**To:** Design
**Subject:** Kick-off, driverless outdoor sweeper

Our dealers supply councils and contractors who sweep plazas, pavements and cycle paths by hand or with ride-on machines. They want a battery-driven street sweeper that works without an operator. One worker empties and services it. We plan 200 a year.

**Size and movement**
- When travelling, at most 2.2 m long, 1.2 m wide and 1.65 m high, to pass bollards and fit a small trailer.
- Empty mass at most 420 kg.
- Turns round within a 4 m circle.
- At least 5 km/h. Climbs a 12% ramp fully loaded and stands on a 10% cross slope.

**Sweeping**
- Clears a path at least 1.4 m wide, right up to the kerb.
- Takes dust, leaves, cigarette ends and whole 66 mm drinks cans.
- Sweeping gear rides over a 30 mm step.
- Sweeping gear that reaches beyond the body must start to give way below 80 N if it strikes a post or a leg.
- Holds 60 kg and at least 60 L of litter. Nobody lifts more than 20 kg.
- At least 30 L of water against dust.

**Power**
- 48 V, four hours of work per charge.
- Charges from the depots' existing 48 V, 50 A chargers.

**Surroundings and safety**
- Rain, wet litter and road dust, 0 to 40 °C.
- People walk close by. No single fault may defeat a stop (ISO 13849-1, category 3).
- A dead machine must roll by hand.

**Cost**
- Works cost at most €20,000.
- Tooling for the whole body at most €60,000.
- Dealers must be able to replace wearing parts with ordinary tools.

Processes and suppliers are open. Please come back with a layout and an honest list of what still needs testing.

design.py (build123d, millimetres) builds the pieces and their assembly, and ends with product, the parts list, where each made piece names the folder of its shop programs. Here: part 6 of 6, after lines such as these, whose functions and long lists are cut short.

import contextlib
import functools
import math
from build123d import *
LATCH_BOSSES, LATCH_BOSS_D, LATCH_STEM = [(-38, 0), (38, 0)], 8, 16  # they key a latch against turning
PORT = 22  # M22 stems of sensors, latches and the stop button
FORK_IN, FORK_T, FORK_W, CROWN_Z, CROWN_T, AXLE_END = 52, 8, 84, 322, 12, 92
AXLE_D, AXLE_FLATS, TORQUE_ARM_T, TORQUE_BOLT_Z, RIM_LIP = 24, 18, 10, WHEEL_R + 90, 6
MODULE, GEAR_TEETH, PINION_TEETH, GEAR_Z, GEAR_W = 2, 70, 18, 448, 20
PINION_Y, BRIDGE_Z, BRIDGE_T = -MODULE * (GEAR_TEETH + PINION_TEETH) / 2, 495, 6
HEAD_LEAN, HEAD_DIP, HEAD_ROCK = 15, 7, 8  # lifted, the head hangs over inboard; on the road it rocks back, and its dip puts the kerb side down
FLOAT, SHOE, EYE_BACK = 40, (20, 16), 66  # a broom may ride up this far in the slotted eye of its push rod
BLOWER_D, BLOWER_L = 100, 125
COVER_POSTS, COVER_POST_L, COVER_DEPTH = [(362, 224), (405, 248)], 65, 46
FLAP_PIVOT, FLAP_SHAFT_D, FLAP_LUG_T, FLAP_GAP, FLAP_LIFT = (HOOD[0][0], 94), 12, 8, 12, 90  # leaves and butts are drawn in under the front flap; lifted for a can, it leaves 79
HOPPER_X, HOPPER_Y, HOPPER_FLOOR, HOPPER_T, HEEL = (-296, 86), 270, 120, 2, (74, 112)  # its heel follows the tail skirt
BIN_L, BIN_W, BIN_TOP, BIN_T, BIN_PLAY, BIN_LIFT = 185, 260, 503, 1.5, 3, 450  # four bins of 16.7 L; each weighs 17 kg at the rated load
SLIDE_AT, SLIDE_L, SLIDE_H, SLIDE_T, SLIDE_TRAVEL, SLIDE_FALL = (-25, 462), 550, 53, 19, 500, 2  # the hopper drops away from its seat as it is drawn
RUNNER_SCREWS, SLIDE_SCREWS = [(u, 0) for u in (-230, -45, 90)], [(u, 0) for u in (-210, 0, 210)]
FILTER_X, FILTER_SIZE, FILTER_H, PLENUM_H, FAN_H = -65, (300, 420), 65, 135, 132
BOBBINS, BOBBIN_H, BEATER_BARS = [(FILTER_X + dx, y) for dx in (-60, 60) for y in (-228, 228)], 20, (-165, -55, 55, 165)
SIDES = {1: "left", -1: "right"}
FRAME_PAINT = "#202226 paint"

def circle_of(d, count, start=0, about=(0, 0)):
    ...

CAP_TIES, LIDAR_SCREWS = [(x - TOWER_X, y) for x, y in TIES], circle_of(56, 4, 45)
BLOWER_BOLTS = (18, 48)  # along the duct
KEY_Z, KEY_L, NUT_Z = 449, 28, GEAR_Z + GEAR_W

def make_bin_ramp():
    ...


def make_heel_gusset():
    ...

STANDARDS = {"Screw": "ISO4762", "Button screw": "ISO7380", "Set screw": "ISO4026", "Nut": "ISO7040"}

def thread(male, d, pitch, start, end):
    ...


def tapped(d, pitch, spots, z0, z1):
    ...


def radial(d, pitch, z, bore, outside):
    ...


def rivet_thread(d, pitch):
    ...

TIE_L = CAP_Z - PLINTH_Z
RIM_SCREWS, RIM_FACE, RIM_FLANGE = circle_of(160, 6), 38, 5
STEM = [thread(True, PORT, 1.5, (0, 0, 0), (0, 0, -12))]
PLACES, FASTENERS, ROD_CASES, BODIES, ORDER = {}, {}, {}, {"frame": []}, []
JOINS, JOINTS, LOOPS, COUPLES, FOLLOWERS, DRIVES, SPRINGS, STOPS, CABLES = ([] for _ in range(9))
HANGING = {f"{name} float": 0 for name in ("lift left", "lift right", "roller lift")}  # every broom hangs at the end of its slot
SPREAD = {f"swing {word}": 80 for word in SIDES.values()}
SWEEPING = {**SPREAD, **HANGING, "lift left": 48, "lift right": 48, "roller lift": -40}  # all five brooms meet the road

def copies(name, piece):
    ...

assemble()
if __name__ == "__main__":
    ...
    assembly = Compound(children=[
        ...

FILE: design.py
        *copies("Bin ramp", make_bin_ramp()),  # Bin ramp
        *copies("Heel gusset", make_heel_gusset()),  # Heel gusset
    ])
    product = {
        "name": "Driverless street sweeper",
        "yearly": 200,
        "pieces": {
            "Nose": {"folder": "nose", "material": "ABS", "finish": "#2cc4cc paint"},
            "Door left": {"folder": "door_left", "material": "ABS", "finish": "#6fbe12 paint"},
            "Door right": {"folder": "door_right", "material": "ABS", "finish": "#6fbe12 paint"},
            "Quarter left": {"folder": "quarter_left", "material": "ABS", "finish": "#8cc814 paint"},
            "Quarter right": {"folder": "quarter_right", "material": "ABS", "finish": "#8cc814 paint"},
            "Hatch": {"folder": "hatch", "material": "ABS", "finish": "#8cc814 paint"},
            "Back panel": {"folder": "back_panel", "material": "ABS", "finish": "#f0704a paint"},
            "Tail panel": {"folder": "tail_panel", "material": "ABS", "finish": "#f0704a paint"},
            "Tail skirt": {"folder": "tail_skirt", "material": "ABS", "finish": "#1c1e20 plastic"},
            "Skirt left": {"folder": "skirt_left", "material": "ABS", "finish": "#1c1e20 plastic"},
            "Skirt right": {"folder": "skirt_right", "material": "ABS", "finish": "#1c1e20 plastic"},
            "Valance": {"folder": "valance", "material": "ABS", "finish": "#1c1e20 plastic"},
            "Front band": {"folder": "front_band", "material": "ABS", "finish": "#0c0e10 plastic"},
            "Side band left": {"folder": "side_band_left", "material": "ABS", "finish": "#0c0e10 plastic"},
            "Side band right": {"folder": "side_band_right", "material": "ABS", "finish": "#0c0e10 plastic"},
            "Rear band": {"folder": "rear_band", "material": "ABS", "finish": "#0c0e10 plastic"},
            "Roof": {"folder": "roof", "material": "ABS", "finish": "#2cc4cc paint"},
            "Bumper": {"folder": "bumper", "material": "foam", "finish": "#e4e2f4 plastic"},
            "Number plate": {"folder": "number_plate", "material": "aluminium 5052-H32", "finish": "white paint"},
            "Plate wedge": {"folder": "plate_wedge", "material": "ABS", "finish": "#1c1e20 plastic"},
            "Ear left": {"folder": "ear_left", "material": "PA12", "finish": "#2cc4cc paint"},
            "Ear right": {"folder": "ear_right", "material": "PA12", "finish": "#2cc4cc paint"},
            "Window frame": {"folder": "window_frame", "material": "ASA", "finish": "#0c0e10 plastic"},
            "Skirt flange": {"folder": "skirt_flange", "material": "ABS", "finish": "black plastic"},
            "Valance flange": {"folder": "valance_flange", "material": "ABS", "finish": "black plastic"},
            "Quarter floor": {"folder": "quarter_floor", "material": "ABS", "finish": "black plastic"},
            "Quarter rib": {"folder": "quarter_rib", "material": "ABS", "finish": "black plastic"},
            "Lower nose rib": {"folder": "lower_nose_rib", "material": "ABS", "finish": "black plastic"},
            "Upper nose rib": {"folder": "upper_nose_rib", "material": "ABS", "finish": "black plastic"},
            "Tail rib": {"folder": "tail_rib", "material": "ABS", "finish": "black plastic"},
            "Tail skirt rib": {"folder": "tail_skirt_rib", "material": "ABS", "finish": "black plastic"},
            "Band frame": {"folder": "band_frame", "material": "ABS", "finish": "black plastic"},
            "Roof rib": {"folder": "roof_rib", "material": "ABS", "finish": "black plastic"},
            "Lower door hinge": {"folder": "lower_door_hinge", "material": "aluminium 5052-H32", "finish": "black paint"},
            "Upper door hinge": {"folder": "upper_door_hinge", "material": "aluminium 5052-H32", "finish": "black paint"},
            "Lower hatch hinge": {"folder": "lower_hatch_hinge", "material": "aluminium 5052-H32", "finish": "black paint"},
            "Upper hatch hinge": {"folder": "upper_hatch_hinge", "material": "aluminium 5052-H32", "finish": "black paint"},
            "Hatch keeper": {"folder": "hatch_keeper", "material": "ABS", "finish": "black plastic"},
            "Tower": {"folder": "tower", "material": "aluminium 5052-H32", "finish": "#d8dce0 paint"},
            "Light ring": {"folder": "light_ring", "material": "acrylic", "finish": "#ffc890 plastic"},
            "Wing plate": {"folder": "wing_plate", "material": "aluminium 5052-H32", "finish": "white paint"},
            "Tower cap": {"folder": "tower_cap", "material": "ASA", "finish": "white plastic"},
            "Wing": {"folder": "wing", "material": "aluminium 6063-T6", "finish": "white paint"},
            "Wing pod": {"folder": "wing_pod", "material": "ASA", "finish": "#16181c plastic"},
            "Strut": {"folder": "strut", "material": "aluminium 5052-H32", "finish": "#16181c paint"},
            "Strut foot": {"folder": "strut_foot", "material": "aluminium 5052-H32", "finish": "#16181c paint"},
            "Side rail": {"folder": "side_rail", "material": "mild steel S235", "finish": FRAME_PAINT},
            "Cross tube": {"folder": "cross_tube", "material": "mild steel S235", "finish": FRAME_PAINT},
            "Front tube": {"folder": "front_tube", "material": "mild steel S235", "finish": FRAME_PAINT},
            "Rear post": {"folder": "rear_post", "material": "mild steel S235", "finish": FRAME_PAINT},
            "Middle post": {"folder": "middle_post", "material": "mild steel S235", "finish": FRAME_PAINT},
            "Front post": {"folder": "front_post", "material": "mild steel S235", "finish": FRAME_PAINT},
            "Rear waist rail": {"folder": "rear_waist_rail", "material": "mild steel S235", "finish": FRAME_PAINT},
            "Front waist rail": {"folder": "front_waist_rail", "material": "mild steel S235", "finish": FRAME_PAINT},
            "Top rail": {"folder": "top_rail", "material": "mild steel S235", "finish": FRAME_PAINT},
            "Top tube": {"folder": "top_tube", "material": "mild steel S235", "finish": FRAME_PAINT},
            "Front top tube": {"folder": "front_top_tube", "material": "mild steel S235", "finish": FRAME_PAINT},
            "Mast": {"folder": "mast", "material": "mild steel S235", "finish": FRAME_PAINT},
            "Strut post": {"folder": "strut_post", "material": "mild steel S235", "finish": FRAME_PAINT},
            "Mast plate": {"folder": "mast_plate", "material": "mild steel S235", "finish": FRAME_PAINT},
            "Strut seat": {"folder": "strut_seat", "material": "mild steel S235", "finish": FRAME_PAINT},
            "Battery deck": {"folder": "battery_deck", "material": "mild steel S235", "finish": FRAME_PAINT},
            "Steering plate": {"folder": "steering_plate", "material": "mild steel S235", "finish": FRAME_PAINT},
            "Steering stop": {"folder": "steering_stop", "material": "mild steel S235", "finish": FRAME_PAINT},
            "Axle plate": {"folder": "axle_plate", "material": "structural steel S355", "finish": FRAME_PAINT},
            "Stub axle": {"folder": "stub_axle", "material": "structural steel S355", "finish": FRAME_PAINT},
            "Link hanger": {"folder": "link_hanger", "material": "mild steel S235", "finish": FRAME_PAINT},
            "Pin boss": {"folder": "pin_boss", "material": "mild steel S235", "finish": FRAME_PAINT},
            "Pivot sleeve": {"folder": "pivot_sleeve", "material": "mild steel S235", "finish": FRAME_PAINT},
            "Rod stud": {"folder": "rod_stud", "material": "structural steel S355", "finish": FRAME_PAINT},
            "Lift gusset": {"folder": "lift_gusset", "material": "mild steel S235", "finish": FRAME_PAINT},
            "Roller gusset": {"folder": "roller_gusset", "material": "mild steel S235", "finish": FRAME_PAINT},
            "Roller hanger": {"folder": "roller_hanger", "material": "mild steel S235", "finish": FRAME_PAINT},
            "Blower bracket": {"folder": "blower_bracket", "material": "mild steel S235", "finish": FRAME_PAINT},
            "Door lug": {"folder": "door_lug", "material": "mild steel S235", "finish": FRAME_PAINT},
            "Hatch lug": {"folder": "hatch_lug", "material": "mild steel S235", "finish": FRAME_PAINT},
            "Rib lug": {"folder": "rib_lug", "material": "mild steel S235", "finish": FRAME_PAINT},
            "Lower back bracket": {"folder": "lower_back_bracket", "material": "mild steel S235", "finish": FRAME_PAINT},
            "Upper back bracket": {"folder": "upper_back_bracket", "material": "mild steel S235", "finish": FRAME_PAINT},
            "Lower keeper": {"folder": "lower_keeper", "material": "mild steel S235", "finish": FRAME_PAINT},
            "Upper keeper": {"folder": "upper_keeper", "material": "mild steel S235", "finish": FRAME_PAINT},
            "Hood": {"folder": "hood", "material": "mild steel S235", "finish": FRAME_PAINT},
            "Hood side": {"folder": "hood_side", "material": "mild steel S235", "finish": FRAME_PAINT},
            "Hood door": {"folder": "hood_door", "material": "mild steel S235", "finish": FRAME_PAINT},
            "Throat plate": {"folder": "throat_plate", "material": "mild steel S235", "finish": FRAME_PAINT},
            "Cross flap": {"folder": "cross_flap", "material": "rubber NR", "finish": "black rubber"},
            "Cross flap strip": {"folder": "cross_flap_strip", "material": "galvanised steel DX51D", "finish": "zinc steel"},
            "Side flap": {"folder": "side_flap", "material": "rubber NR", "finish": "black rubber"},
            "Side flap strip": {"folder": "side_flap_strip", "material": "galvanised steel DX51D", "finish": "zinc steel"},
            "Fork leg": {"folder": "fork_leg", "material": "mild steel S235", "finish": FRAME_PAINT},
            "Fork crown": {"folder": "fork_crown", "material": "mild steel S235", "finish": FRAME_PAINT},
            "Kingpin": {"folder": "kingpin", "material": "structural steel S355", "finish": FRAME_PAINT, "threads": [thread(True, 35, 1.5, (0, 0, NUT_Z - 1), (0, 0, NUT_Z + 14))]},
            "Kingpin housing": {"folder": "kingpin_housing", "material": "steel C45", "finish": FRAME_PAINT},
            "Steering gear": {"folder": "steering_gear", "material": "alloy steel 42CrMo4", "finish": "blackened steel"},
            "Steering pinion": {"folder": "steering_pinion", "material": "alloy steel 42CrMo4", "finish": "blackened steel"},
            "End washer": {"folder": "end_washer", "material": "mild steel S235", "finish": "zinc steel"},
            "Steering bridge": {"folder": "steering_bridge", "material": "mild steel S235", "finish": FRAME_PAINT},
            "Rear hub": {"folder": "rear_hub", "material": "aluminium 6061-T6", "finish": "aluminium"},
            "Lift link": {"folder": "lift_link", "material": "mild steel S235", "finish": FRAME_PAINT},
            "Link pin": {"folder": "link_pin", "material": "steel C45", "finish": "zinc steel"},
            "Carriage spine": {"folder": "carriage_spine", "material": "structural steel S355", "finish": FRAME_PAINT},
            "Anchor plate": {"folder": "anchor_plate", "material": "structural steel S355", "finish": FRAME_PAINT},
            "Sensor plate": {"folder": "sensor_plate", "material": "mild steel S235", "finish": FRAME_PAINT},
            "Inner brush mount": {"folder": "inner_brush_mount", "material": "mild steel S235", "finish": FRAME_PAINT},
            "Arm channel": {"folder": "arm_channel", "material": "mild steel S235", "finish": FRAME_PAINT},
            "Pin collar": {"folder": "pin_collar", "material": "mild steel S235", "finish": FRAME_PAINT},
            "Swing pin": {"folder": "swing_pin", "material": "stainless steel 303", "finish": "steel"},
            "Swing crank": {"folder": "swing_crank", "material": "mild steel S235", "finish": FRAME_PAINT},
            "Peg": {"folder": "peg", "material": "structural steel S355", "finish": FRAME_PAINT},
            "Yield spring": {"folder": "yield_spring", "material": "stainless spring steel 301", "finish": "steel"},
            "Arm tube": {"folder": "arm_tube", "material": "mild steel S235", "finish": FRAME_PAINT},
            "Bolt sleeve": {"folder": "bolt_sleeve", "material": "mild steel S235", "finish": FRAME_PAINT},
            "Head plate": {"folder": "head_plate", "material": "mild steel S235", "finish": FRAME_PAINT},
            "Head disc": {"folder": "head_disc", "material": "mild steel S235", "finish": "#70747a paint"},
            "Guard ring": {"folder": "guard_ring", "material": "HDPE", "finish": "#84888c plastic"},
            "Brush hub": {"folder": "brush_hub", "material": "aluminium 6061-T6", "finish": "aluminium"},
            "Cradle arm": {"folder": "cradle_arm", "material": "mild steel S235", "finish": FRAME_PAINT},
            "Idler plate": {"folder": "idler_plate", "material": "mild steel S235", "finish": FRAME_PAINT},
            "Motor arm": {"folder": "motor_arm", "material": "mild steel S235", "finish": FRAME_PAINT},
            "Belt cover": {"folder": "belt_cover", "material": "ABS", "finish": "black plastic"},
            "Cradle tube": {"folder": "cradle_tube", "material": "mild steel S235", "finish": FRAME_PAINT},
            "Cradle lever": {"folder": "cradle_lever", "material": "mild steel S235", "finish": FRAME_PAINT},
            "Roller shaft": {"folder": "roller_shaft", "material": "stainless steel 304", "finish": "steel"},
            "Roller plug": {"folder": "roller_plug", "material": "acetal (POM)", "finish": "black plastic"},
            "Idler plug": {"folder": "idler_plug", "material": "acetal (POM)", "finish": "black plastic"},
            "Hopper wrap": {"folder": "hopper_wrap", "material": "stainless steel 304", "finish": "steel"},
            "Hopper side": {"folder": "hopper_side", "material": "stainless steel 304", "finish": "steel"},
            "Hopper lid": {"folder": "hopper_lid", "material": "stainless steel 304", "finish": "steel"},
            "Hopper baffle": {"folder": "hopper_baffle", "material": "mild steel S235", "finish": FRAME_PAINT},
            "Top gasket": {"folder": "top_gasket", "material": "foam", "finish": "black foam"},
            "Filter deck": {"folder": "filter_deck", "material": "galvanised steel DX51D", "finish": "zinc steel"},
            "Shaker frame": {"folder": "shaker_frame", "material": "mild steel S235", "finish": "zinc steel"},
            "Plenum": {"folder": "plenum", "material": "aluminium 5052-H32", "finish": "aluminium"},
            "Plenum end": {"folder": "plenum_end", "material": "aluminium 5052-H32", "finish": "aluminium"},
            "Plenum front": {"folder": "plenum_front", "material": "aluminium 5052-H32", "finish": "aluminium"},
            "Fan box": {"folder": "fan_box", "material": "aluminium 5052-H32", "finish": "aluminium"},
            "Fan box end": {"folder": "fan_box_end", "material": "aluminium 5052-H32", "finish": "aluminium"},
            "Shelf": {"folder": "shelf", "material": "mild steel S235", "finish": FRAME_PAINT},
            "Tank stop": {"folder": "tank_stop", "material": "mild steel S235", "finish": FRAME_PAINT},
            "Water tank": {"folder": "water_tank", "material": "HDPE", "finish": "#e8e8e0 plastic"},
            "Tank strap": {"folder": "tank_strap", "material": "galvanised steel DX51D", "finish": "zinc steel"},
            "Electronics case": {"folder": "electronics_case", "material": "aluminium 5052-H32", "finish": "aluminium"},
            "Case floor": {"folder": "case_floor", "material": "aluminium 5052-H32", "finish": "aluminium"},
            "Case top": {"folder": "case_top", "material": "aluminium 5052-H32", "finish": "aluminium"},
            "Case lid": {"folder": "case_lid", "material": "aluminium 5052-H32", "finish": "aluminium"},
            "Controller board": {"folder": "controller_board", "material": "FR4", "finish": "green"},
            "Throat lip": {"folder": "throat_lip", "material": "mild steel S235", "finish": FRAME_PAINT},
            "Slide plate": {"folder": "slide_plate", "material": "mild steel S235", "finish": FRAME_PAINT},
            "Hopper front": {"folder": "hopper_front", "material": "stainless steel 304", "finish": "steel"},
            "Bin wrap": {"folder": "bin_wrap", "material": "aluminium 5052-H32", "finish": "aluminium"},
            "Bin side": {"folder": "bin_side", "material": "aluminium 5052-H32", "finish": "aluminium"},
            "Bin handle": {"folder": "bin_handle", "material": "aluminium 6063-T6", "finish": "aluminium"},
            "Filter door": {"folder": "filter_door", "material": "aluminium 5052-H32", "finish": "aluminium"},
            "Filter pad": {"folder": "filter_pad", "material": "foam", "finish": "black rubber"},
            "Tail stiffener": {"folder": "tail_stiffener", "material": "stainless steel 304", "finish": "steel"},
            "Quarter strip": {"folder": "quarter_strip", "material": "ABS", "finish": "black plastic"},
            "Nose tab": {"folder": "nose_tab", "material": "ABS", "finish": "black plastic"},
            "Torque arm": {"folder": "torque_arm", "material": "wear steel 450 HB", "finish": FRAME_PAINT},
            "Float eye": {"folder": "float_eye", "material": "mild steel S235", "finish": "zinc steel"},
            "Float shoe": {"folder": "float_shoe", "material": "acetal (POM)", "finish": "white plastic"},
            "Arm flange": {"folder": "arm_flange", "material": "mild steel S235", "finish": FRAME_PAINT},
            "Head sleeve": {"folder": "head_sleeve", "material": "mild steel S235", "finish": FRAME_PAINT},
            "Head pin": {"folder": "head_pin", "material": "structural steel S355", "finish": FRAME_PAINT},
            "Front flap": {"folder": "front_flap", "material": "rubber NR", "finish": "black rubber"},
            "Flap lug": {"folder": "flap_lug", "material": "mild steel S235", "finish": FRAME_PAINT},
            "Flap shaft": {"folder": "flap_shaft", "material": "stainless steel 304", "finish": "steel"},
            "Chamber seat": {"folder": "chamber_seat", "material": "mild steel S235", "finish": FRAME_PAINT},
            "Chamber side": {"folder": "chamber_side", "material": "mild steel S235", "finish": FRAME_PAINT},
            "Chamber back": {"folder": "chamber_back", "material": "mild steel S235", "finish": FRAME_PAINT},
            "Chamber rim": {"folder": "chamber_rim", "material": "mild steel S235", "finish": FRAME_PAINT},
            "Tail post": {"folder": "tail_post", "material": "stainless steel 304", "finish": "steel"},
            "Latch plate": {"folder": "latch_plate", "material": "stainless steel 304", "finish": "steel"},
            "Beater": {"folder": "beater", "material": "mild steel S235", "finish": "zinc steel"},
            "Case sill": {"folder": "case_sill", "material": "aluminium 5052-H32", "finish": "aluminium"},
            "Lid gasket": {"folder": "lid_gasket", "material": "foam", "finish": "black foam"},
            "Yield lever": {"folder": "yield_lever", "material": "structural steel S355", "finish": "zinc steel"},
            "Balance lug": {"folder": "balance_lug", "material": "mild steel S235", "finish": FRAME_PAINT},
            "Balance spring": {"folder": "balance_spring", "material": "stainless spring steel 301", "finish": "steel"},
            "Skirt cleat": {"folder": "skirt_cleat", "material": "aluminium 5052-H32", "finish": "aluminium"},
            "Skirt stiffener": {"folder": "skirt_stiffener", "material": "aluminium 5052-H32", "finish": "aluminium"},
            "Bin wall": {"folder": "bin_wall", "material": "aluminium 5052-H32", "finish": "aluminium"},
            "Long divider": {"folder": "long_divider", "material": "stainless steel 304", "finish": "steel"},
            "Cross divider": {"folder": "cross_divider", "material": "stainless steel 304", "finish": "steel"},
            "Bin ramp": {"folder": "bin_ramp", "material": "stainless steel 304", "finish": "steel"},
            "Heel gusset": {"folder": "heel_gusset", "material": "stainless steel 304", "finish": "steel"},
            "E-clip": {"bought": "DIN6799 9"},
            "Circlip 20": {"bought": "shaft circlip DIN 471 20 x 1.2", "finish": "blackened steel", "grams": 1.3, "material": "spring steel", "flexible": True},
            "Circlip 25": {"bought": "shaft circlip DIN 471 25 x 1.2", "finish": "blackened steel", "grams": 1.9, "material": "spring steel", "flexible": True},
            "Bush 12": {"bought": "flanged plain bush 12 x 14 x 12, flange 20, plastic", "finish": "#50545a plastic", "grams": 1, "material": "PA6"},
            "Bush 20": {"bought": "flanged plain bush 20 x 23 x 16.5, flange 30, plastic", "finish": "#50545a plastic", "grams": 3, "material": "PA6"},
            "Rivet nut M4": {"bought": "countersunk blind rivet nut M4, knurled, as set", "finish": "zinc steel", "grams": 1.2, "material": "steel", "threads": rivet_thread(4, 0.7)},
            "Rivet nut M5": {"bought": "countersunk blind rivet nut M5, knurled, as set", "finish": "zinc steel", "grams": 1.7, "material": "steel", "threads": rivet_thread(5, 0.8)},
            "Rivet nut M6": {"bought": "countersunk blind rivet nut M6, knurled, as set", "finish": "zinc steel", "grams": 3.4, "material": "steel", "threads": rivet_thread(6, 1)},
            "Roof grommet": {"bought": "rubber cable collar for a 24 mm hole, bore 19, sealed round the loom with silicone", "finish": "black rubber", "grams": 6, "material": "rubber EPDM"},
            "Spring pin 6": {"bought": "spring pin ISO 8752 6 x 90", "finish": "blackened steel", "grams": 13, "material": "spring steel"},
            "Hinge screw": {"bought": "shoulder screw ISO 7379 8 x 12, M6", "finish": "blackened steel", "grams": 12, "material": "steel", "threads": [thread(True, 6, 1, (0, 0, 0), (0, 0, -11))]},

            "Panel nut": {"bought": "panel nut M22 x 1.5, 27 across flats", "finish": "zinc steel", "grams": 7, "material": "brass", "threads": [thread(False, 22, 1.5, (0, 0, 0), (0, 0, 5))]},
            "Tower tie": {"bought": "hexagon standoff M6 x 90, male-female", "finish": "zinc steel", "grams": 58, "material": "steel", "threads": [thread(True, 6, 1, (0, 0, 0), (0, 0, -10)), *tapped(6, 1, [(0, 0)], TIE_L, TIE_L - 15)]},
            "Cover post": {"bought": "hexagon standoff M6 x 65, male-female", "finish": "zinc steel", "grams": 42, "material": "steel", "threads": [thread(True, 6, 1, (0, 0, 0), (0, 0, -8)), *tapped(6, 1, [(0, 0)], COVER_POST_L, COVER_POST_L - 15)]},
            "Cap sleeve": {"bought": "knurled flanged compression limiter 8 x 6.4 x 3, flange 11", "finish": "brass", "grams": 0.5, "material": "brass"},
            "Board standoff": {"bought": "STANDOFF M3x14"},
            "Wheel bearing inner": {"bought": "sealed ball bearing 6205-2RS, 25 x 52 x 15", "finish": "ground steel", "grams": 45, "material": "bearing steel 100Cr6"},
            "Wheel bearing outer": {"bought": "sealed ball bearing 6205-2RS, 25 x 52 x 15", "finish": "ground steel", "grams": 83, "material": "bearing steel 100Cr6"},
            "Kingpin outer ring": {"bought": "taper roller bearing 30207, 35 x 72 x 18.25", "finish": "ground steel", "grams": 106, "material": "bearing steel 100Cr6"},
            "Kingpin inner ring": {"bought": "taper roller bearing 30207, 35 x 72 x 18.25", "finish": "ground steel", "grams": 214, "material": "bearing steel 100Cr6"},
            "Kingpin seal": {"bought": "shaft seal 45 x 72 x 8, NBR", "finish": "black rubber", "grams": 35, "material": "rubber NBR"},
            "Kingpin nut": {"bought": "slotted lock nut with a locking insert KMK7, M35 x 1.5", "finish": "blackened steel", "grams": 80, "material": "steel", "threads": tapped(35, 1.5, [(0, 0)], 0, 11)},
            "Gear key": {"bought": "parallel key DIN 6885 A 10 x 8 x 28", "finish": "steel", "grams": 16, "material": "steel C45"},
            "Steering servo": {"bought": "brushless servo 48 V 400 W with planetary gearbox 25:1, 30 N m, Hall sensors", "finish": "#202226 paint", "grams": 3600, "material": "aluminium"},
            "Steering servo shaft": {"bought": "brushless servo 48 V 400 W with planetary gearbox 25:1, 30 N m, Hall sensors", "finish": "steel", "grams": 300, "material": "steel", "threads": tapped(5, 0.8, [(0, 0)], GEAR_Z - 1.5 - BRIDGE_Z, GEAR_Z + 12 - BRIDGE_Z)},
            "Steering encoder": {"bought": "hollow-shaft absolute encoder 58 mm, bore 20, CAN, 12 V", "finish": "#2a5caa paint", "grams": 220, "material": "aluminium"},
            "Steering encoder hub": {"bought": "hollow-shaft absolute encoder 58 mm, bore 20, CAN, 12 V", "finish": "steel", "grams": 70, "material": "steel", "threads": radial(4, 0.7, 28, 20, 30)},
            "Tyre": {"bought": "solid tyre 300 x 80, block tread, stretched and bonded on a flanged 220 rim", "finish": "black rubber", "grams": 2700, "material": "rubber NR"},
            "Rear rim": {"bought": "flanged steel wheel rim 220 x 80, 4 holes on a 100 circle", "finish": "#202226 paint", "grams": 2600, "material": "steel"},
            "Hub motor axle": {"bought": "geared hub motor 48 V 1.5 kW, shell 200 with 6 x M6 for a rim, 30:1, 130 N m at 110 rpm, Hall sensors, spring brake 24 V 24 W with a monitored hand release", "finish": "steel", "grams": 8500, "material": "steel", "threads": [thread(True, AXLE_D, 1.5, (0, 0, s * FORK_IN), (0, 0, s * AXLE_END)) for s in SIDES]},
            "Hub motor shell": {"bought": "geared hub motor 48 V 1.5 kW, shell 200 with 6 x M6 for a rim, 30:1, 130 N m at 110 rpm, Hall sensors, spring brake 24 V 24 W with a monitored hand release", "finish": "#202226 paint", "grams": 2900, "material": "aluminium", "threads": tapped(6, 1, RIM_SCREWS, -RIM_FACE, 7.5 - RIM_FACE)},
            "Front rim": {"bought": "flanged aluminium wheel rim 220 x 80, bore 200, 6 holes on a 160 circle", "finish": "#202226 paint", "grams": 1850, "material": "aluminium"},
            "Axle nut": {"bought": "all-metal lock nut M24 x 1.5", "finish": "zinc steel", "grams": 95, "material": "steel", "threads": tapped(AXLE_D, 1.5, [(0, 0)], 0, 18)},
            "Push rod case": {"bought": "electric linear actuator 24 V, 1000 N, 15 mm/s, stroke 100, M8 rod end, with potentiometer and end switches", "finish": "#40444a paint", "grams": 850, "material": "aluminium"},
            "Push rod": {"bought": "electric linear actuator 24 V, 1000 N, 15 mm/s, stroke 100, M8 rod end, with potentiometer and end switches", "finish": "steel", "grams": 200, "material": "stainless steel", "threads": [thread(True, 8, 1.25, (-EYE_BACK, 0, 0), (14 - EYE_BACK, 0, 0))]},
            "Swing rod case": {"bought": "electric linear actuator 24 V, 1000 N, 15 mm/s, stroke 100, eyes turned, with end switches", "finish": "#40444a paint", "grams": 850, "material": "aluminium"},
            "Swing rod": {"bought": "electric linear actuator 24 V, 1000 N, 15 mm/s, stroke 100, eyes turned, with end switches", "finish": "steel", "grams": 200, "material": "stainless steel"},
            "Brush motor": {"bought": "brushless motor 48 V 150 W with gearhead 25:1, 90 mm flange, keyed shaft, Hall sensors, IP65", "finish": "#b4bac0 paint", "grams": 3100, "material": "aluminium"},
            "Brush motor shaft": {"bought": "brushless motor 48 V 150 W with gearhead 25:1, 90 mm flange, keyed shaft, Hall sensors, IP65", "finish": "steel", "grams": 100, "material": "steel", "threads": tapped(5, 0.8, [(0, 0)], -37, -22)},
            "Outer brush": {"bought": "side broom 450 mm, polypropylene bristles on a moulded disc", "finish": "#8e8468 plastic", "grams": 1700, "material": "PP"},
            "Inner brush": {"bought": "side broom 420 mm, polypropylene bristles on a moulded disc", "finish": "#8e8468 plastic", "grams": 1400, "material": "PP"},
            "Spray nozzle": {"bought": "flat spray nozzle on an elbow, M6 stud, for 6 mm hose", "finish": "brass", "grams": 45, "material": "brass", "threads": [thread(True, 6, 1, (0, 0, 0), (0, 0, -6))]},
            "Blower": {"bought": "brushless motor 48 V 250 W with blower wheel, in a 100 mm duct with a finger guard at each end", "finish": "#70747a paint", "grams": 650, "material": "aluminium", "threads": [thread(False, 6, 1, (0, s * (BLOWER_D / 2 + 4), z), (0, s * (BLOWER_D / 2 - 4), z)) for s in SIDES for z in BLOWER_BOLTS]},
            "Blower rotor": {"bought": "brushless motor 48 V 250 W with blower wheel, in a 100 mm duct with a finger guard at each end", "finish": "black plastic", "grams": 90, "material": "PA6"},
            "Angle sensor": {"bought": "contactless Hall angle sensor, 5 V, IP67", "finish": "black plastic", "grams": 40, "material": "PA6"},
            "Sensor magnet": {"bought": "MAGNET 6x3"},
            "Roller brush": {"bought": "main broom 280 x 490 on a 70 mm core with two drive slots, polypropylene", "finish": "#b8b850 plastic", "grams": 3200, "material": "PP"},
            "Roller bearing housing": {"bought": "sealed oval flanged bearing unit KFL004, shaft 20, bolts 71 apart", "finish": "zinc", "grams": 130, "material": "zinc"},
            "Roller bearing ring": {"bought": "sealed oval flanged bearing unit KFL004, shaft 20, bolts 71 apart", "finish": "ground steel", "grams": 60, "material": "bearing steel 100Cr6", "threads": radial(4, 0.7, 20, 20, 29)},
            "Roller motor": {"bought": "brushless motor 48 V 600 W, 3000 rpm, Hall sensors, IP65", "finish": "#202226 paint", "grams": 5000, "material": "aluminium", "threads": tapped(6, 1, circle_of(76, 4, 45), 0, -12)},
            "Roller motor shaft": {"bought": "brushless motor 48 V 600 W, 3000 rpm, Hall sensors, IP65", "finish": "steel", "grams": 100, "material": "steel"},
            "Motor pulley": {"bought": "timing pulley HTD 5M, 18 teeth, 15 wide, flanged, bore 12 with keyway", "finish": "aluminium", "grams": 40, "material": "aluminium", "threads": radial(5, 0.8, -16, 15.6, 26)},
            "Roller pulley": {"bought": "timing pulley HTD 5M, 72 teeth, 15 wide, bore 20, hub cross-drilled", "finish": "aluminium", "grams": 420, "material": "aluminium"},
            "Roller belt": {"bought": "timing belt HTD 5M, 15 wide, 760 long", "finish": "black rubber", "grams": 45, "material": "rubber CR"},
            "Panel filter": {"bought": "pleated polyester panel filter 320 x 440 x 66, 2.5 m2, with a foam gasket on its frame", "finish": "#9cc4e8 plastic", "grams": 1300, "material": "polyester"},
            "Fan motor": {"bought": "EC fan motor 48 V 350 W with backward-curved impeller 250 mm", "finish": "#202226 paint", "grams": 1700, "material": "aluminium", "threads": tapped(5, 0.8, circle_of(70, 4, 45), 0, -10)},
            "Fan impeller": {"bought": "EC fan motor 48 V 350 W with backward-curved impeller 250 mm", "finish": "black plastic", "grams": 1100, "material": "PA6"},
            "Filter shaker": {"bought": "vibration motor 24 V 15 W, 100 N at 3000 rpm", "finish": "#40444a paint", "grams": 350, "material": "aluminium"},
            "Water pump": {"bought": "diaphragm pump 24 V 25 W, 2 L/min, 4 bar, two outlets with check valves", "finish": "black plastic", "grams": 650, "material": "PA6"},
            "Filler cap": {"bought": "spin-weld angled filler neck 48 mm with vented cap", "finish": "#2a5caa plastic", "grams": 45, "material": "HDPE"},
            "Tank outlet": {"bought": "spin-weld hose barb 10 mm", "finish": "#e8e8e0 plastic", "grams": 6, "material": "HDPE"},
            "Pick-up tube": {"bought": "pre-bent EPDM tube, 7 outside, 5 inside, 76 long", "finish": "black rubber", "grams": 2, "material": "rubber EPDM"},
            "Battery": {"bought": "lithium iron phosphate battery 48 V 120 Ah with protection, thermistors, CAN manager and a keyed, touch-proof 175 A socket, IP65", "finish": "#30343a paint", "grams": 62000, "material": "steel"},
            "Main fuse": {"bought": "fuse 100 A 80 V in a covered holder", "finish": "black plastic", "grams": 150, "material": "PBT-GF30 V0"},
            "Isolator": {"bought": "battery isolator switch 200 A 48 V", "finish": "#c0281e plastic", "grams": 250, "material": "PBT-GF30 V0"},
            "Contactor": {"bought": "DC contactor 200 A, 24 V coil, with mirror contact and precharge resistor", "finish": "black plastic", "grams": 450, "material": "PBT-GF30 V0"},
            "Second contactor": {"bought": "DC contactor 200 A, 24 V coil, with mirror contact", "finish": "black plastic", "grams": 450, "material": "PBT-GF30 V0"},
            "Charging socket": {"bought": "charging socket 48 V 50 A with a flap, two poles and a pilot switch, 2 NC, that the plug opens", "finish": "#70747a plastic", "grams": 120, "material": "PC V0"},
            "Busbar": {"bought": "two-pole busbar 48 V 150 A, covered, with seven branch fuses: 50 A, 3 x 30 A, 3 x 25 A", "finish": "black plastic", "grams": 600, "material": "PA6 V0"},
            "Servo driver": {"bought": "brushless servo driver 48 V 60 A peak, CAN, safe torque off", "finish": "#202226 paint", "grams": 550, "material": "aluminium"},
            "Traction driver": {"bought": "brushless servo driver 48 V 50 A, 100 A peak, CAN, safe torque off", "finish": "#202226 paint", "grams": 550, "material": "aluminium"},
            "Twin driver": {"bought": "two-channel brushless driver 48 V, 2 x 15 A peak, CAN", "finish": "#2a5caa paint", "grams": 480, "material": "aluminium"},
            "Converter 24 V": {"bought": "DC-DC converter 48 V to 24 V 20 A", "finish": "aluminium", "grams": 650, "material": "aluminium"},
            "Converter 12 V": {"bought": "DC-DC converter 48 V to 12 V 15 A", "finish": "aluminium", "grams": 550, "material": "aluminium"},
            "Computer": {"bought": "fanless navigation computer 12 V 60 W with network switch, 4G modem, inertial unit and sensor ports limited to 1 A", "finish": "#40444a paint", "grams": 2200, "material": "aluminium"},
            "Safety relay": {"bought": "configurable two-channel safety relay 24 V with twelve short-proof inputs, contactor monitoring and 16 A contacts", "finish": "#e8c020 plastic", "grams": 220, "material": "PA6 V0"},
            "Loudspeaker": {"bought": "weatherproof loudspeaker 8 ohm 10 W", "finish": "black plastic", "grams": 180, "material": "ABS"},
            "Lidar": {"bought": "32-line spinning lidar, 12 V 12 W, Ethernet, IP67", "finish": "#1a2230 plastic", "grams": 480, "material": "aluminium", "threads": tapped(4, 0.7, LIDAR_SCREWS, 0, 8)},
            "Camera bar": {"bought": "depth camera 200 x 40 x 45, 12 V 4 W, GMSL", "finish": "black plastic", "grams": 260, "material": "aluminium"},
            "Window pane": {"bought": "tinted glass 282 x 88 x 3, cut to shape", "finish": "#181c22 plastic", "grams": 175, "material": "glass"},
            "Barrel camera": {"bought": "camera 30 mm, 12 V 1.5 W, GMSL, IP67", "finish": "#0c0e10 plastic", "grams": 45, "material": "aluminium"},
            "Tip camera": {"bought": "camera 16 mm, 12 V 1 W, GMSL, IP67", "finish": "#0c0e10 plastic", "grams": 15, "material": "aluminium"},
            "Nose camera": {"bought": "panel camera M22, 12 V 1.5 W, GMSL, IP67", "finish": "#0c0e10 plastic", "grams": 50, "material": "aluminium", "threads": STEM},
            "Side sonar": {"bought": "ultrasonic sensor M22, 12 V, IP67", "finish": "#d8dce0 plastic", "grams": 25, "material": "PBT-GF30", "threads": STEM},
            "Nose sonar": {"bought": "twin ultrasonic sensor in an oval housing, M22, 12 V, IP67", "finish": "#2cc4cc paint", "grams": 60, "material": "PBT-GF30", "threads": STEM},
            "Roof puck": {"bought": "satellite antenna 165 mm, M22, 5 V", "finish": "white plastic", "grams": 380, "material": "ASA", "threads": STEM},
            "Dome aerial": {"bought": "4G and Wi-Fi dome aerial, M22", "finish": "white plastic", "grams": 90, "material": "ASA", "threads": STEM},
            "Stop button": {"bought": "emergency stop button 22 mm, mushroom head, twist release, 2 NC", "finish": "#c0281e plastic", "grams": 70, "material": "PA6 V0", "threads": STEM},
            "Latch": {"bought": "flush swing-handle cam latch 104 x 26, M22, with two locating bosses and a ramped cam", "finish": "chrome", "grams": 110, "material": "zinc", "threads": [thread(True, PORT, 1.5, (0, 0, 0), (0, 0, -LATCH_STEM))]},
            "Latch pawl": {"bought": "flush swing-handle cam latch 104 x 26, M22, with two locating bosses and a ramped cam", "finish": "zinc steel", "grams": 30, "material": "steel"},
            "Slide rail": {"bought": "full-extension ball slide 550 x 53 x 19, travel 500, 120 kg a pair, sealed", "finish": "zinc steel", "grams": 1500, "material": "steel", "threads": tapped(6, 1, SLIDE_SCREWS, SLIDE_T, 11)},
            "Slide runner": {"bought": "full-extension ball slide 550 x 53 x 19, travel 500, 120 kg a pair, sealed", "finish": "zinc steel", "grams": 700, "material": "steel", "threads": tapped(6, 1, RUNNER_SCREWS, 0, 11)},
            "Hopper switch": {"bought": "inductive safety switch M22, 24 V, two outputs, IP67", "finish": "#e8c020 plastic", "grams": 60, "material": "PBT-GF30", "threads": STEM},
            "Filter post": {"bought": "hexagon standoff M5 x 65, male-female", "finish": "zinc steel", "grams": 27, "material": "steel", "threads": [thread(True, 5, 0.8, (0, 0, 0), (0, 0, -10)), *tapped(5, 0.8, [(0, 0)], FILTER_H, FILTER_H - 12.5)]},
            "Thumb screw": {"bought": "knurled thumb screw DIN 653 M5 x 16", "finish": "steel", "grams": 12, "material": "stainless steel", "threads": [thread(True, 5, 0.8, (0, 0, 0), (0, 0, -16))]},
            "Gear seal": {"bought": "shaft seal 48 x 72 x 8, NBR", "finish": "black rubber", "grams": 33, "material": "rubber NBR"},
            "Pulley pin": {"bought": "spring pin ISO 8752 6 x 40", "finish": "blackened steel", "grams": 6, "material": "spring steel"},
            "Contact strip": {"bought": "pressure-sensitive safety edge strip 16 x 4 x 800, 8k2 end resistor, IP67", "finish": "black rubber", "grams": 60, "material": "rubber EPDM"},
            "Beacon": {"bought": "amber LED strip 24 V 5 W, 8 x 530, in a PVC sleeve, IP67", "finish": "#ffa020 plastic", "grams": 20, "material": "PVC"},
            "Charging fuse": {"bought": "fuse 63 A 80 V in a covered holder", "finish": "black plastic", "grams": 130, "material": "PBT-GF30 V0"},
            "Converter fuses": {"bought": "two blade fuses 58 V, 15 A and 7.5 A, in a covered holder", "finish": "black plastic", "grams": 70, "material": "PBT-GF30 V0"},
            "Floor entry": {"bought": "split cable entry frame with 37 slit grommets, IP65", "finish": "black plastic", "grams": 260, "material": "PA6 V0"},
            "Top entry": {"bought": "split cable entry frame with 17 slit grommets, IP65", "finish": "black plastic", "grams": 140, "material": "PA6 V0"},
            "Case fan": {"bought": "filter fan 24 V 5 W, 55 m3/h, for a 92 mm cut-out, IP55", "finish": "#70747a plastic", "grams": 260, "material": "ABS V0"},
            "Case vent": {"bought": "outlet filter for a 92 mm cut-out, IP55", "finish": "#70747a plastic", "grams": 90, "material": "ABS V0"},
            "Head bush": {"bought": "flanged plain bush 20 x 23 x 31.5, flange 30, plastic", "finish": "#50545a plastic", "grams": 5, "material": "PA6"},
            "Stop collar": {"bought": "yellow collar 45 mm for an emergency stop button 22 mm", "finish": "#e8c020 plastic", "grams": 2, "material": "PVC"},
            "Corner sonar": {"bought": "ultrasonic sensor in a round pod, M22, 12 V, IP67", "finish": "black plastic", "grams": 40, "material": "PBT-GF30", "threads": STEM},
            "Hatch seal": {"bought": "EPDM sponge weather strip with a wire-cored adhesive foot and a hollow lip, 1140 long", "finish": "black rubber", "grams": 45, "material": "foam"},
            "Quarter seal left": {"bought": "EPDM sponge weather strip with a wire-cored adhesive foot and a hollow lip, 660 long, left", "finish": "black rubber", "grams": 26, "material": "foam"},
            "Quarter seal right": {"bought": "EPDM sponge weather strip with a wire-cored adhesive foot and a hollow lip, 660 long, right", "finish": "black rubber", "grams": 26, "material": "foam"},
            "Nose seal left": {"bought": "EPDM sponge weather strip with a wire-cored adhesive foot and a hollow lip, 590 long, left", "finish": "black rubber", "grams": 24, "material": "foam"},
            "Nose seal right": {"bought": "EPDM sponge weather strip with a wire-cored adhesive foot and a hollow lip, 590 long, right", "finish": "black rubber", "grams": 24, "material": "foam"},
            "Band seal left": {"bought": "EPDM sponge weather strip with a wire-cored adhesive foot and a hollow lip, 565 long, left", "finish": "black rubber", "grams": 23, "material": "foam"},
            "Band seal right": {"bought": "EPDM sponge weather strip with a wire-cored adhesive foot and a hollow lip, 565 long, right", "finish": "black rubber", "grams": 23, "material": "foam"},
            "Flap motor": {"bought": "DC motor 24 V 8 W with worm gearbox, 1.5 N m at 20 rpm, hollow shaft 12, potentiometer, IP67", "finish": "#40444a paint", "grams": 200, "material": "aluminium"},
            "Flap motor hub": {"bought": "DC motor 24 V 8 W with worm gearbox, 1.5 N m at 20 rpm, hollow shaft 12, potentiometer, IP67", "finish": "steel", "grams": 45, "material": "steel", "threads": radial(4, 0.7, 29.5, FLAP_SHAFT_D, 20)},
            "Hopper seal": {"bought": "hollow EPDM sponge D profile 12 x 12, self-adhesive, 0.08 N/mm at 30 per cent, joined to a ring 1900 long", "finish": "black rubber", "grams": 70, "material": "foam"},
            "Rubber bobbin": {"bought": "rubber bobbin mount 10 x 20, M4 male-female, 45 Shore A, 9 N/mm", "finish": "black rubber", "grams": 5, "material": "rubber NR", "threads": [thread(True, 4, 0.7, (0, 0, 0), (0, 0, -8)), *tapped(4, 0.7, [(0, 0)], BOBBIN_H, BOBBIN_H - 6)]},
            "Chamber grommet": {"bought": "rubber cable collar for a 24 mm hole, sealed round its leads with silicone", "finish": "black rubber", "grams": 6, "material": "rubber EPDM"},
            "Lid spacer": {"bought": "spacer sleeve 6 x 4.3 x 4", "finish": "brass", "grams": 0.5, "material": "brass"},
            "Guard edge": {"bought": "pressure-sensitive safety edge 6 x 10 x 925 with a push-in foot, 8k2 end resistor, IP67", "finish": "#84888c rubber", "grams": 60, "material": "rubber EPDM"},
            "Eye bolt": {"bought": "eye bolt M8 x 50, eye 36 x 20", "finish": "zinc steel", "grams": 55, "material": "steel", "threads": [thread(True, 8, 1.25, (0, 0, 20), (0, 0, 70))]},
            "Brake lever": {"bought": "geared hub motor 48 V 1.5 kW, shell 200 with 6 x M6 for a rim, 30:1, 130 N m at 110 rpm, Hall sensors, spring brake 24 V 24 W with a monitored hand release", "finish": "#c0281e paint", "grams": 90, "material": "steel"},
            "Key switch": {"bought": "key switch 22 mm, reset - 0 - recover, spring return, 2 x 2 NO, IP66", "finish": "black plastic", "grams": 75, "material": "PA6 V0", "threads": STEM},
            **{name: {"bought": STANDARDS[kind] + name[len(kind):]} for name, (kind, _, _) in FASTENERS.items()},
        },
        "bodies": BODIES, "joins": JOINS, "joints": JOINTS, "loops": LOOPS, "couples": COUPLES, "followers": FOLLOWERS, "stops": STOPS, "springs": SPRINGS, "drives": DRIVES,
        "rolls": {"along": [1, 0, 0], "wheels": [["rear wheel left", "Tyre-1"], ["rear wheel right", "Tyre-2"], ["front wheel", "Tyre-3"]]},
        "tools": [{"on": "Hopper wrap-1", "at": [sum(HOPPER_X) / 2, 0, 300], "payload_kg": 60}],
        "carries": [{"on": ["Hopper wrap-1"], "newtons": 600}, {"on": ["Water tank-1"], "newtons": 400}],
        "order": ORDER,
        # Rails: 48 V 100 A from the battery's plug through main fuse and isolator (16 mm2, 9 mm). Two contactors in series pass it on to the busbar, which has
        #   a fuse for each of the seven drivers (2 x 6 mm2, 6). The converters are fed ahead of the contactors through fuses of 15 A and 7.5 A (2.5 mm2, 4),
        #   and give 24 V 20 A (controller board, and through its 15 A fuse the safety relay, each with 0 V, 7) and 12 V 15 A (computer, 6).
        # Charging: 48 V 50 A from the socket behind the hatch through a 63 A fuse, the isolator and the main fuse (2 x 10 mm2, 7).
        # Traction driver, 100 A peak: hub motor (9). Servo drivers, 60 A peak: roller (8), steering (7), fan (7); each cable has the Hall leads.
        # Twin drivers, 2 x 15 A peak: inner and outer brush of each side (7), and the two blowers (6). CAN runs from the computer through all drivers.
        # Controller board, coated all but its sockets: six bridges, limited to 2.1 A for the lift, swing and roller rods and to 0.7 A for the flap motor (5, with their feedback); a fuse
        #   each for the hub motor's brake (2 A, 4), pump (3 A, 4), shaker (2 A, 4), beacon (1 A, 3) and case fan (1 A, 3); low-side switches for the first four;
        #   inputs for the two arm angle sensors (4). Its Micro-Fit sockets differ wherever their pins do: supply 2 x 2, relay 2 x 4, bridges 2 x 3,
        #   24 V outlets 2 x 1, angle sensors 1 x 3, CAN 1 x 4.
        # Computer, each port limited to 1 A: steering encoder and battery manager on CAN (4), sonars and the four fill sensors on a serial bus (3), lidar on
        #   Ethernet (5), cameras on GMSL coax with power (3, 4), aerials (3), loudspeaker (3).
        # Stop: either button, the bumper's contact strip, the hopper's switch, the charging socket's pilot switch (4), the edge of either guard ring or the
        #   computer's watchdog (3) opens the safety relay. It drops both contactors, each by its own channel, and reads their mirror contacts (4), takes the servo drivers' safe torque off (4),
        #   and cuts the 24 V of bridges and brake, so that the brake closes. It stays open while the charger's plug is in, whether or not current flows.
        # Recovery: the key switch (4) resets the relay, which closes the second contactor first, so that the first one's resistor charges the drivers before it closes too. Held the other way, it mutes only the strip and the edges, and the machine backs off at 0.2 m/s.
        #   Without power, the lever on the hub motor's axle opens the brake; its switch, in the motor's cable, bars the driver.
        "cables": CABLES,
        "show": [
            {"move": {**SPREAD, "steering": 20}, "seconds": 1.2},
            {"move": {**SWEEPING, "head left": HEAD_ROCK, "head right": HEAD_ROCK, "steering": 0, "front flap": FLAP_LIFT}, "seconds": 0.8},
            {"move": {"roll": 700, "outer brush left": 720, "outer brush right": 720, "inner brush left": 720, "inner brush right": 720, "roller": -1440, "fan": 2880, "blower right": 2880, **SWEEPING}, "seconds": 2.5, "steady": True},
            {"move": {"lift left": 0, "lift right": 0, "head left": 0, "head right": 0, "roller lift": 0, "front flap": 0, "hopper latch": 90, **SPREAD, **HANGING}, "seconds": 0.6},
            {"move": {"swing left": 0, "swing right": 0, "hopper": SLIDE_TRAVEL}, "seconds": 1},
            {"move": {"bin right": BIN_LIFT}, "seconds": 1},
        ],
        "spec": {"grams": 375000, "size": [1948, 1083, 1468], "volts": 48, "run_hours": 4},
    }
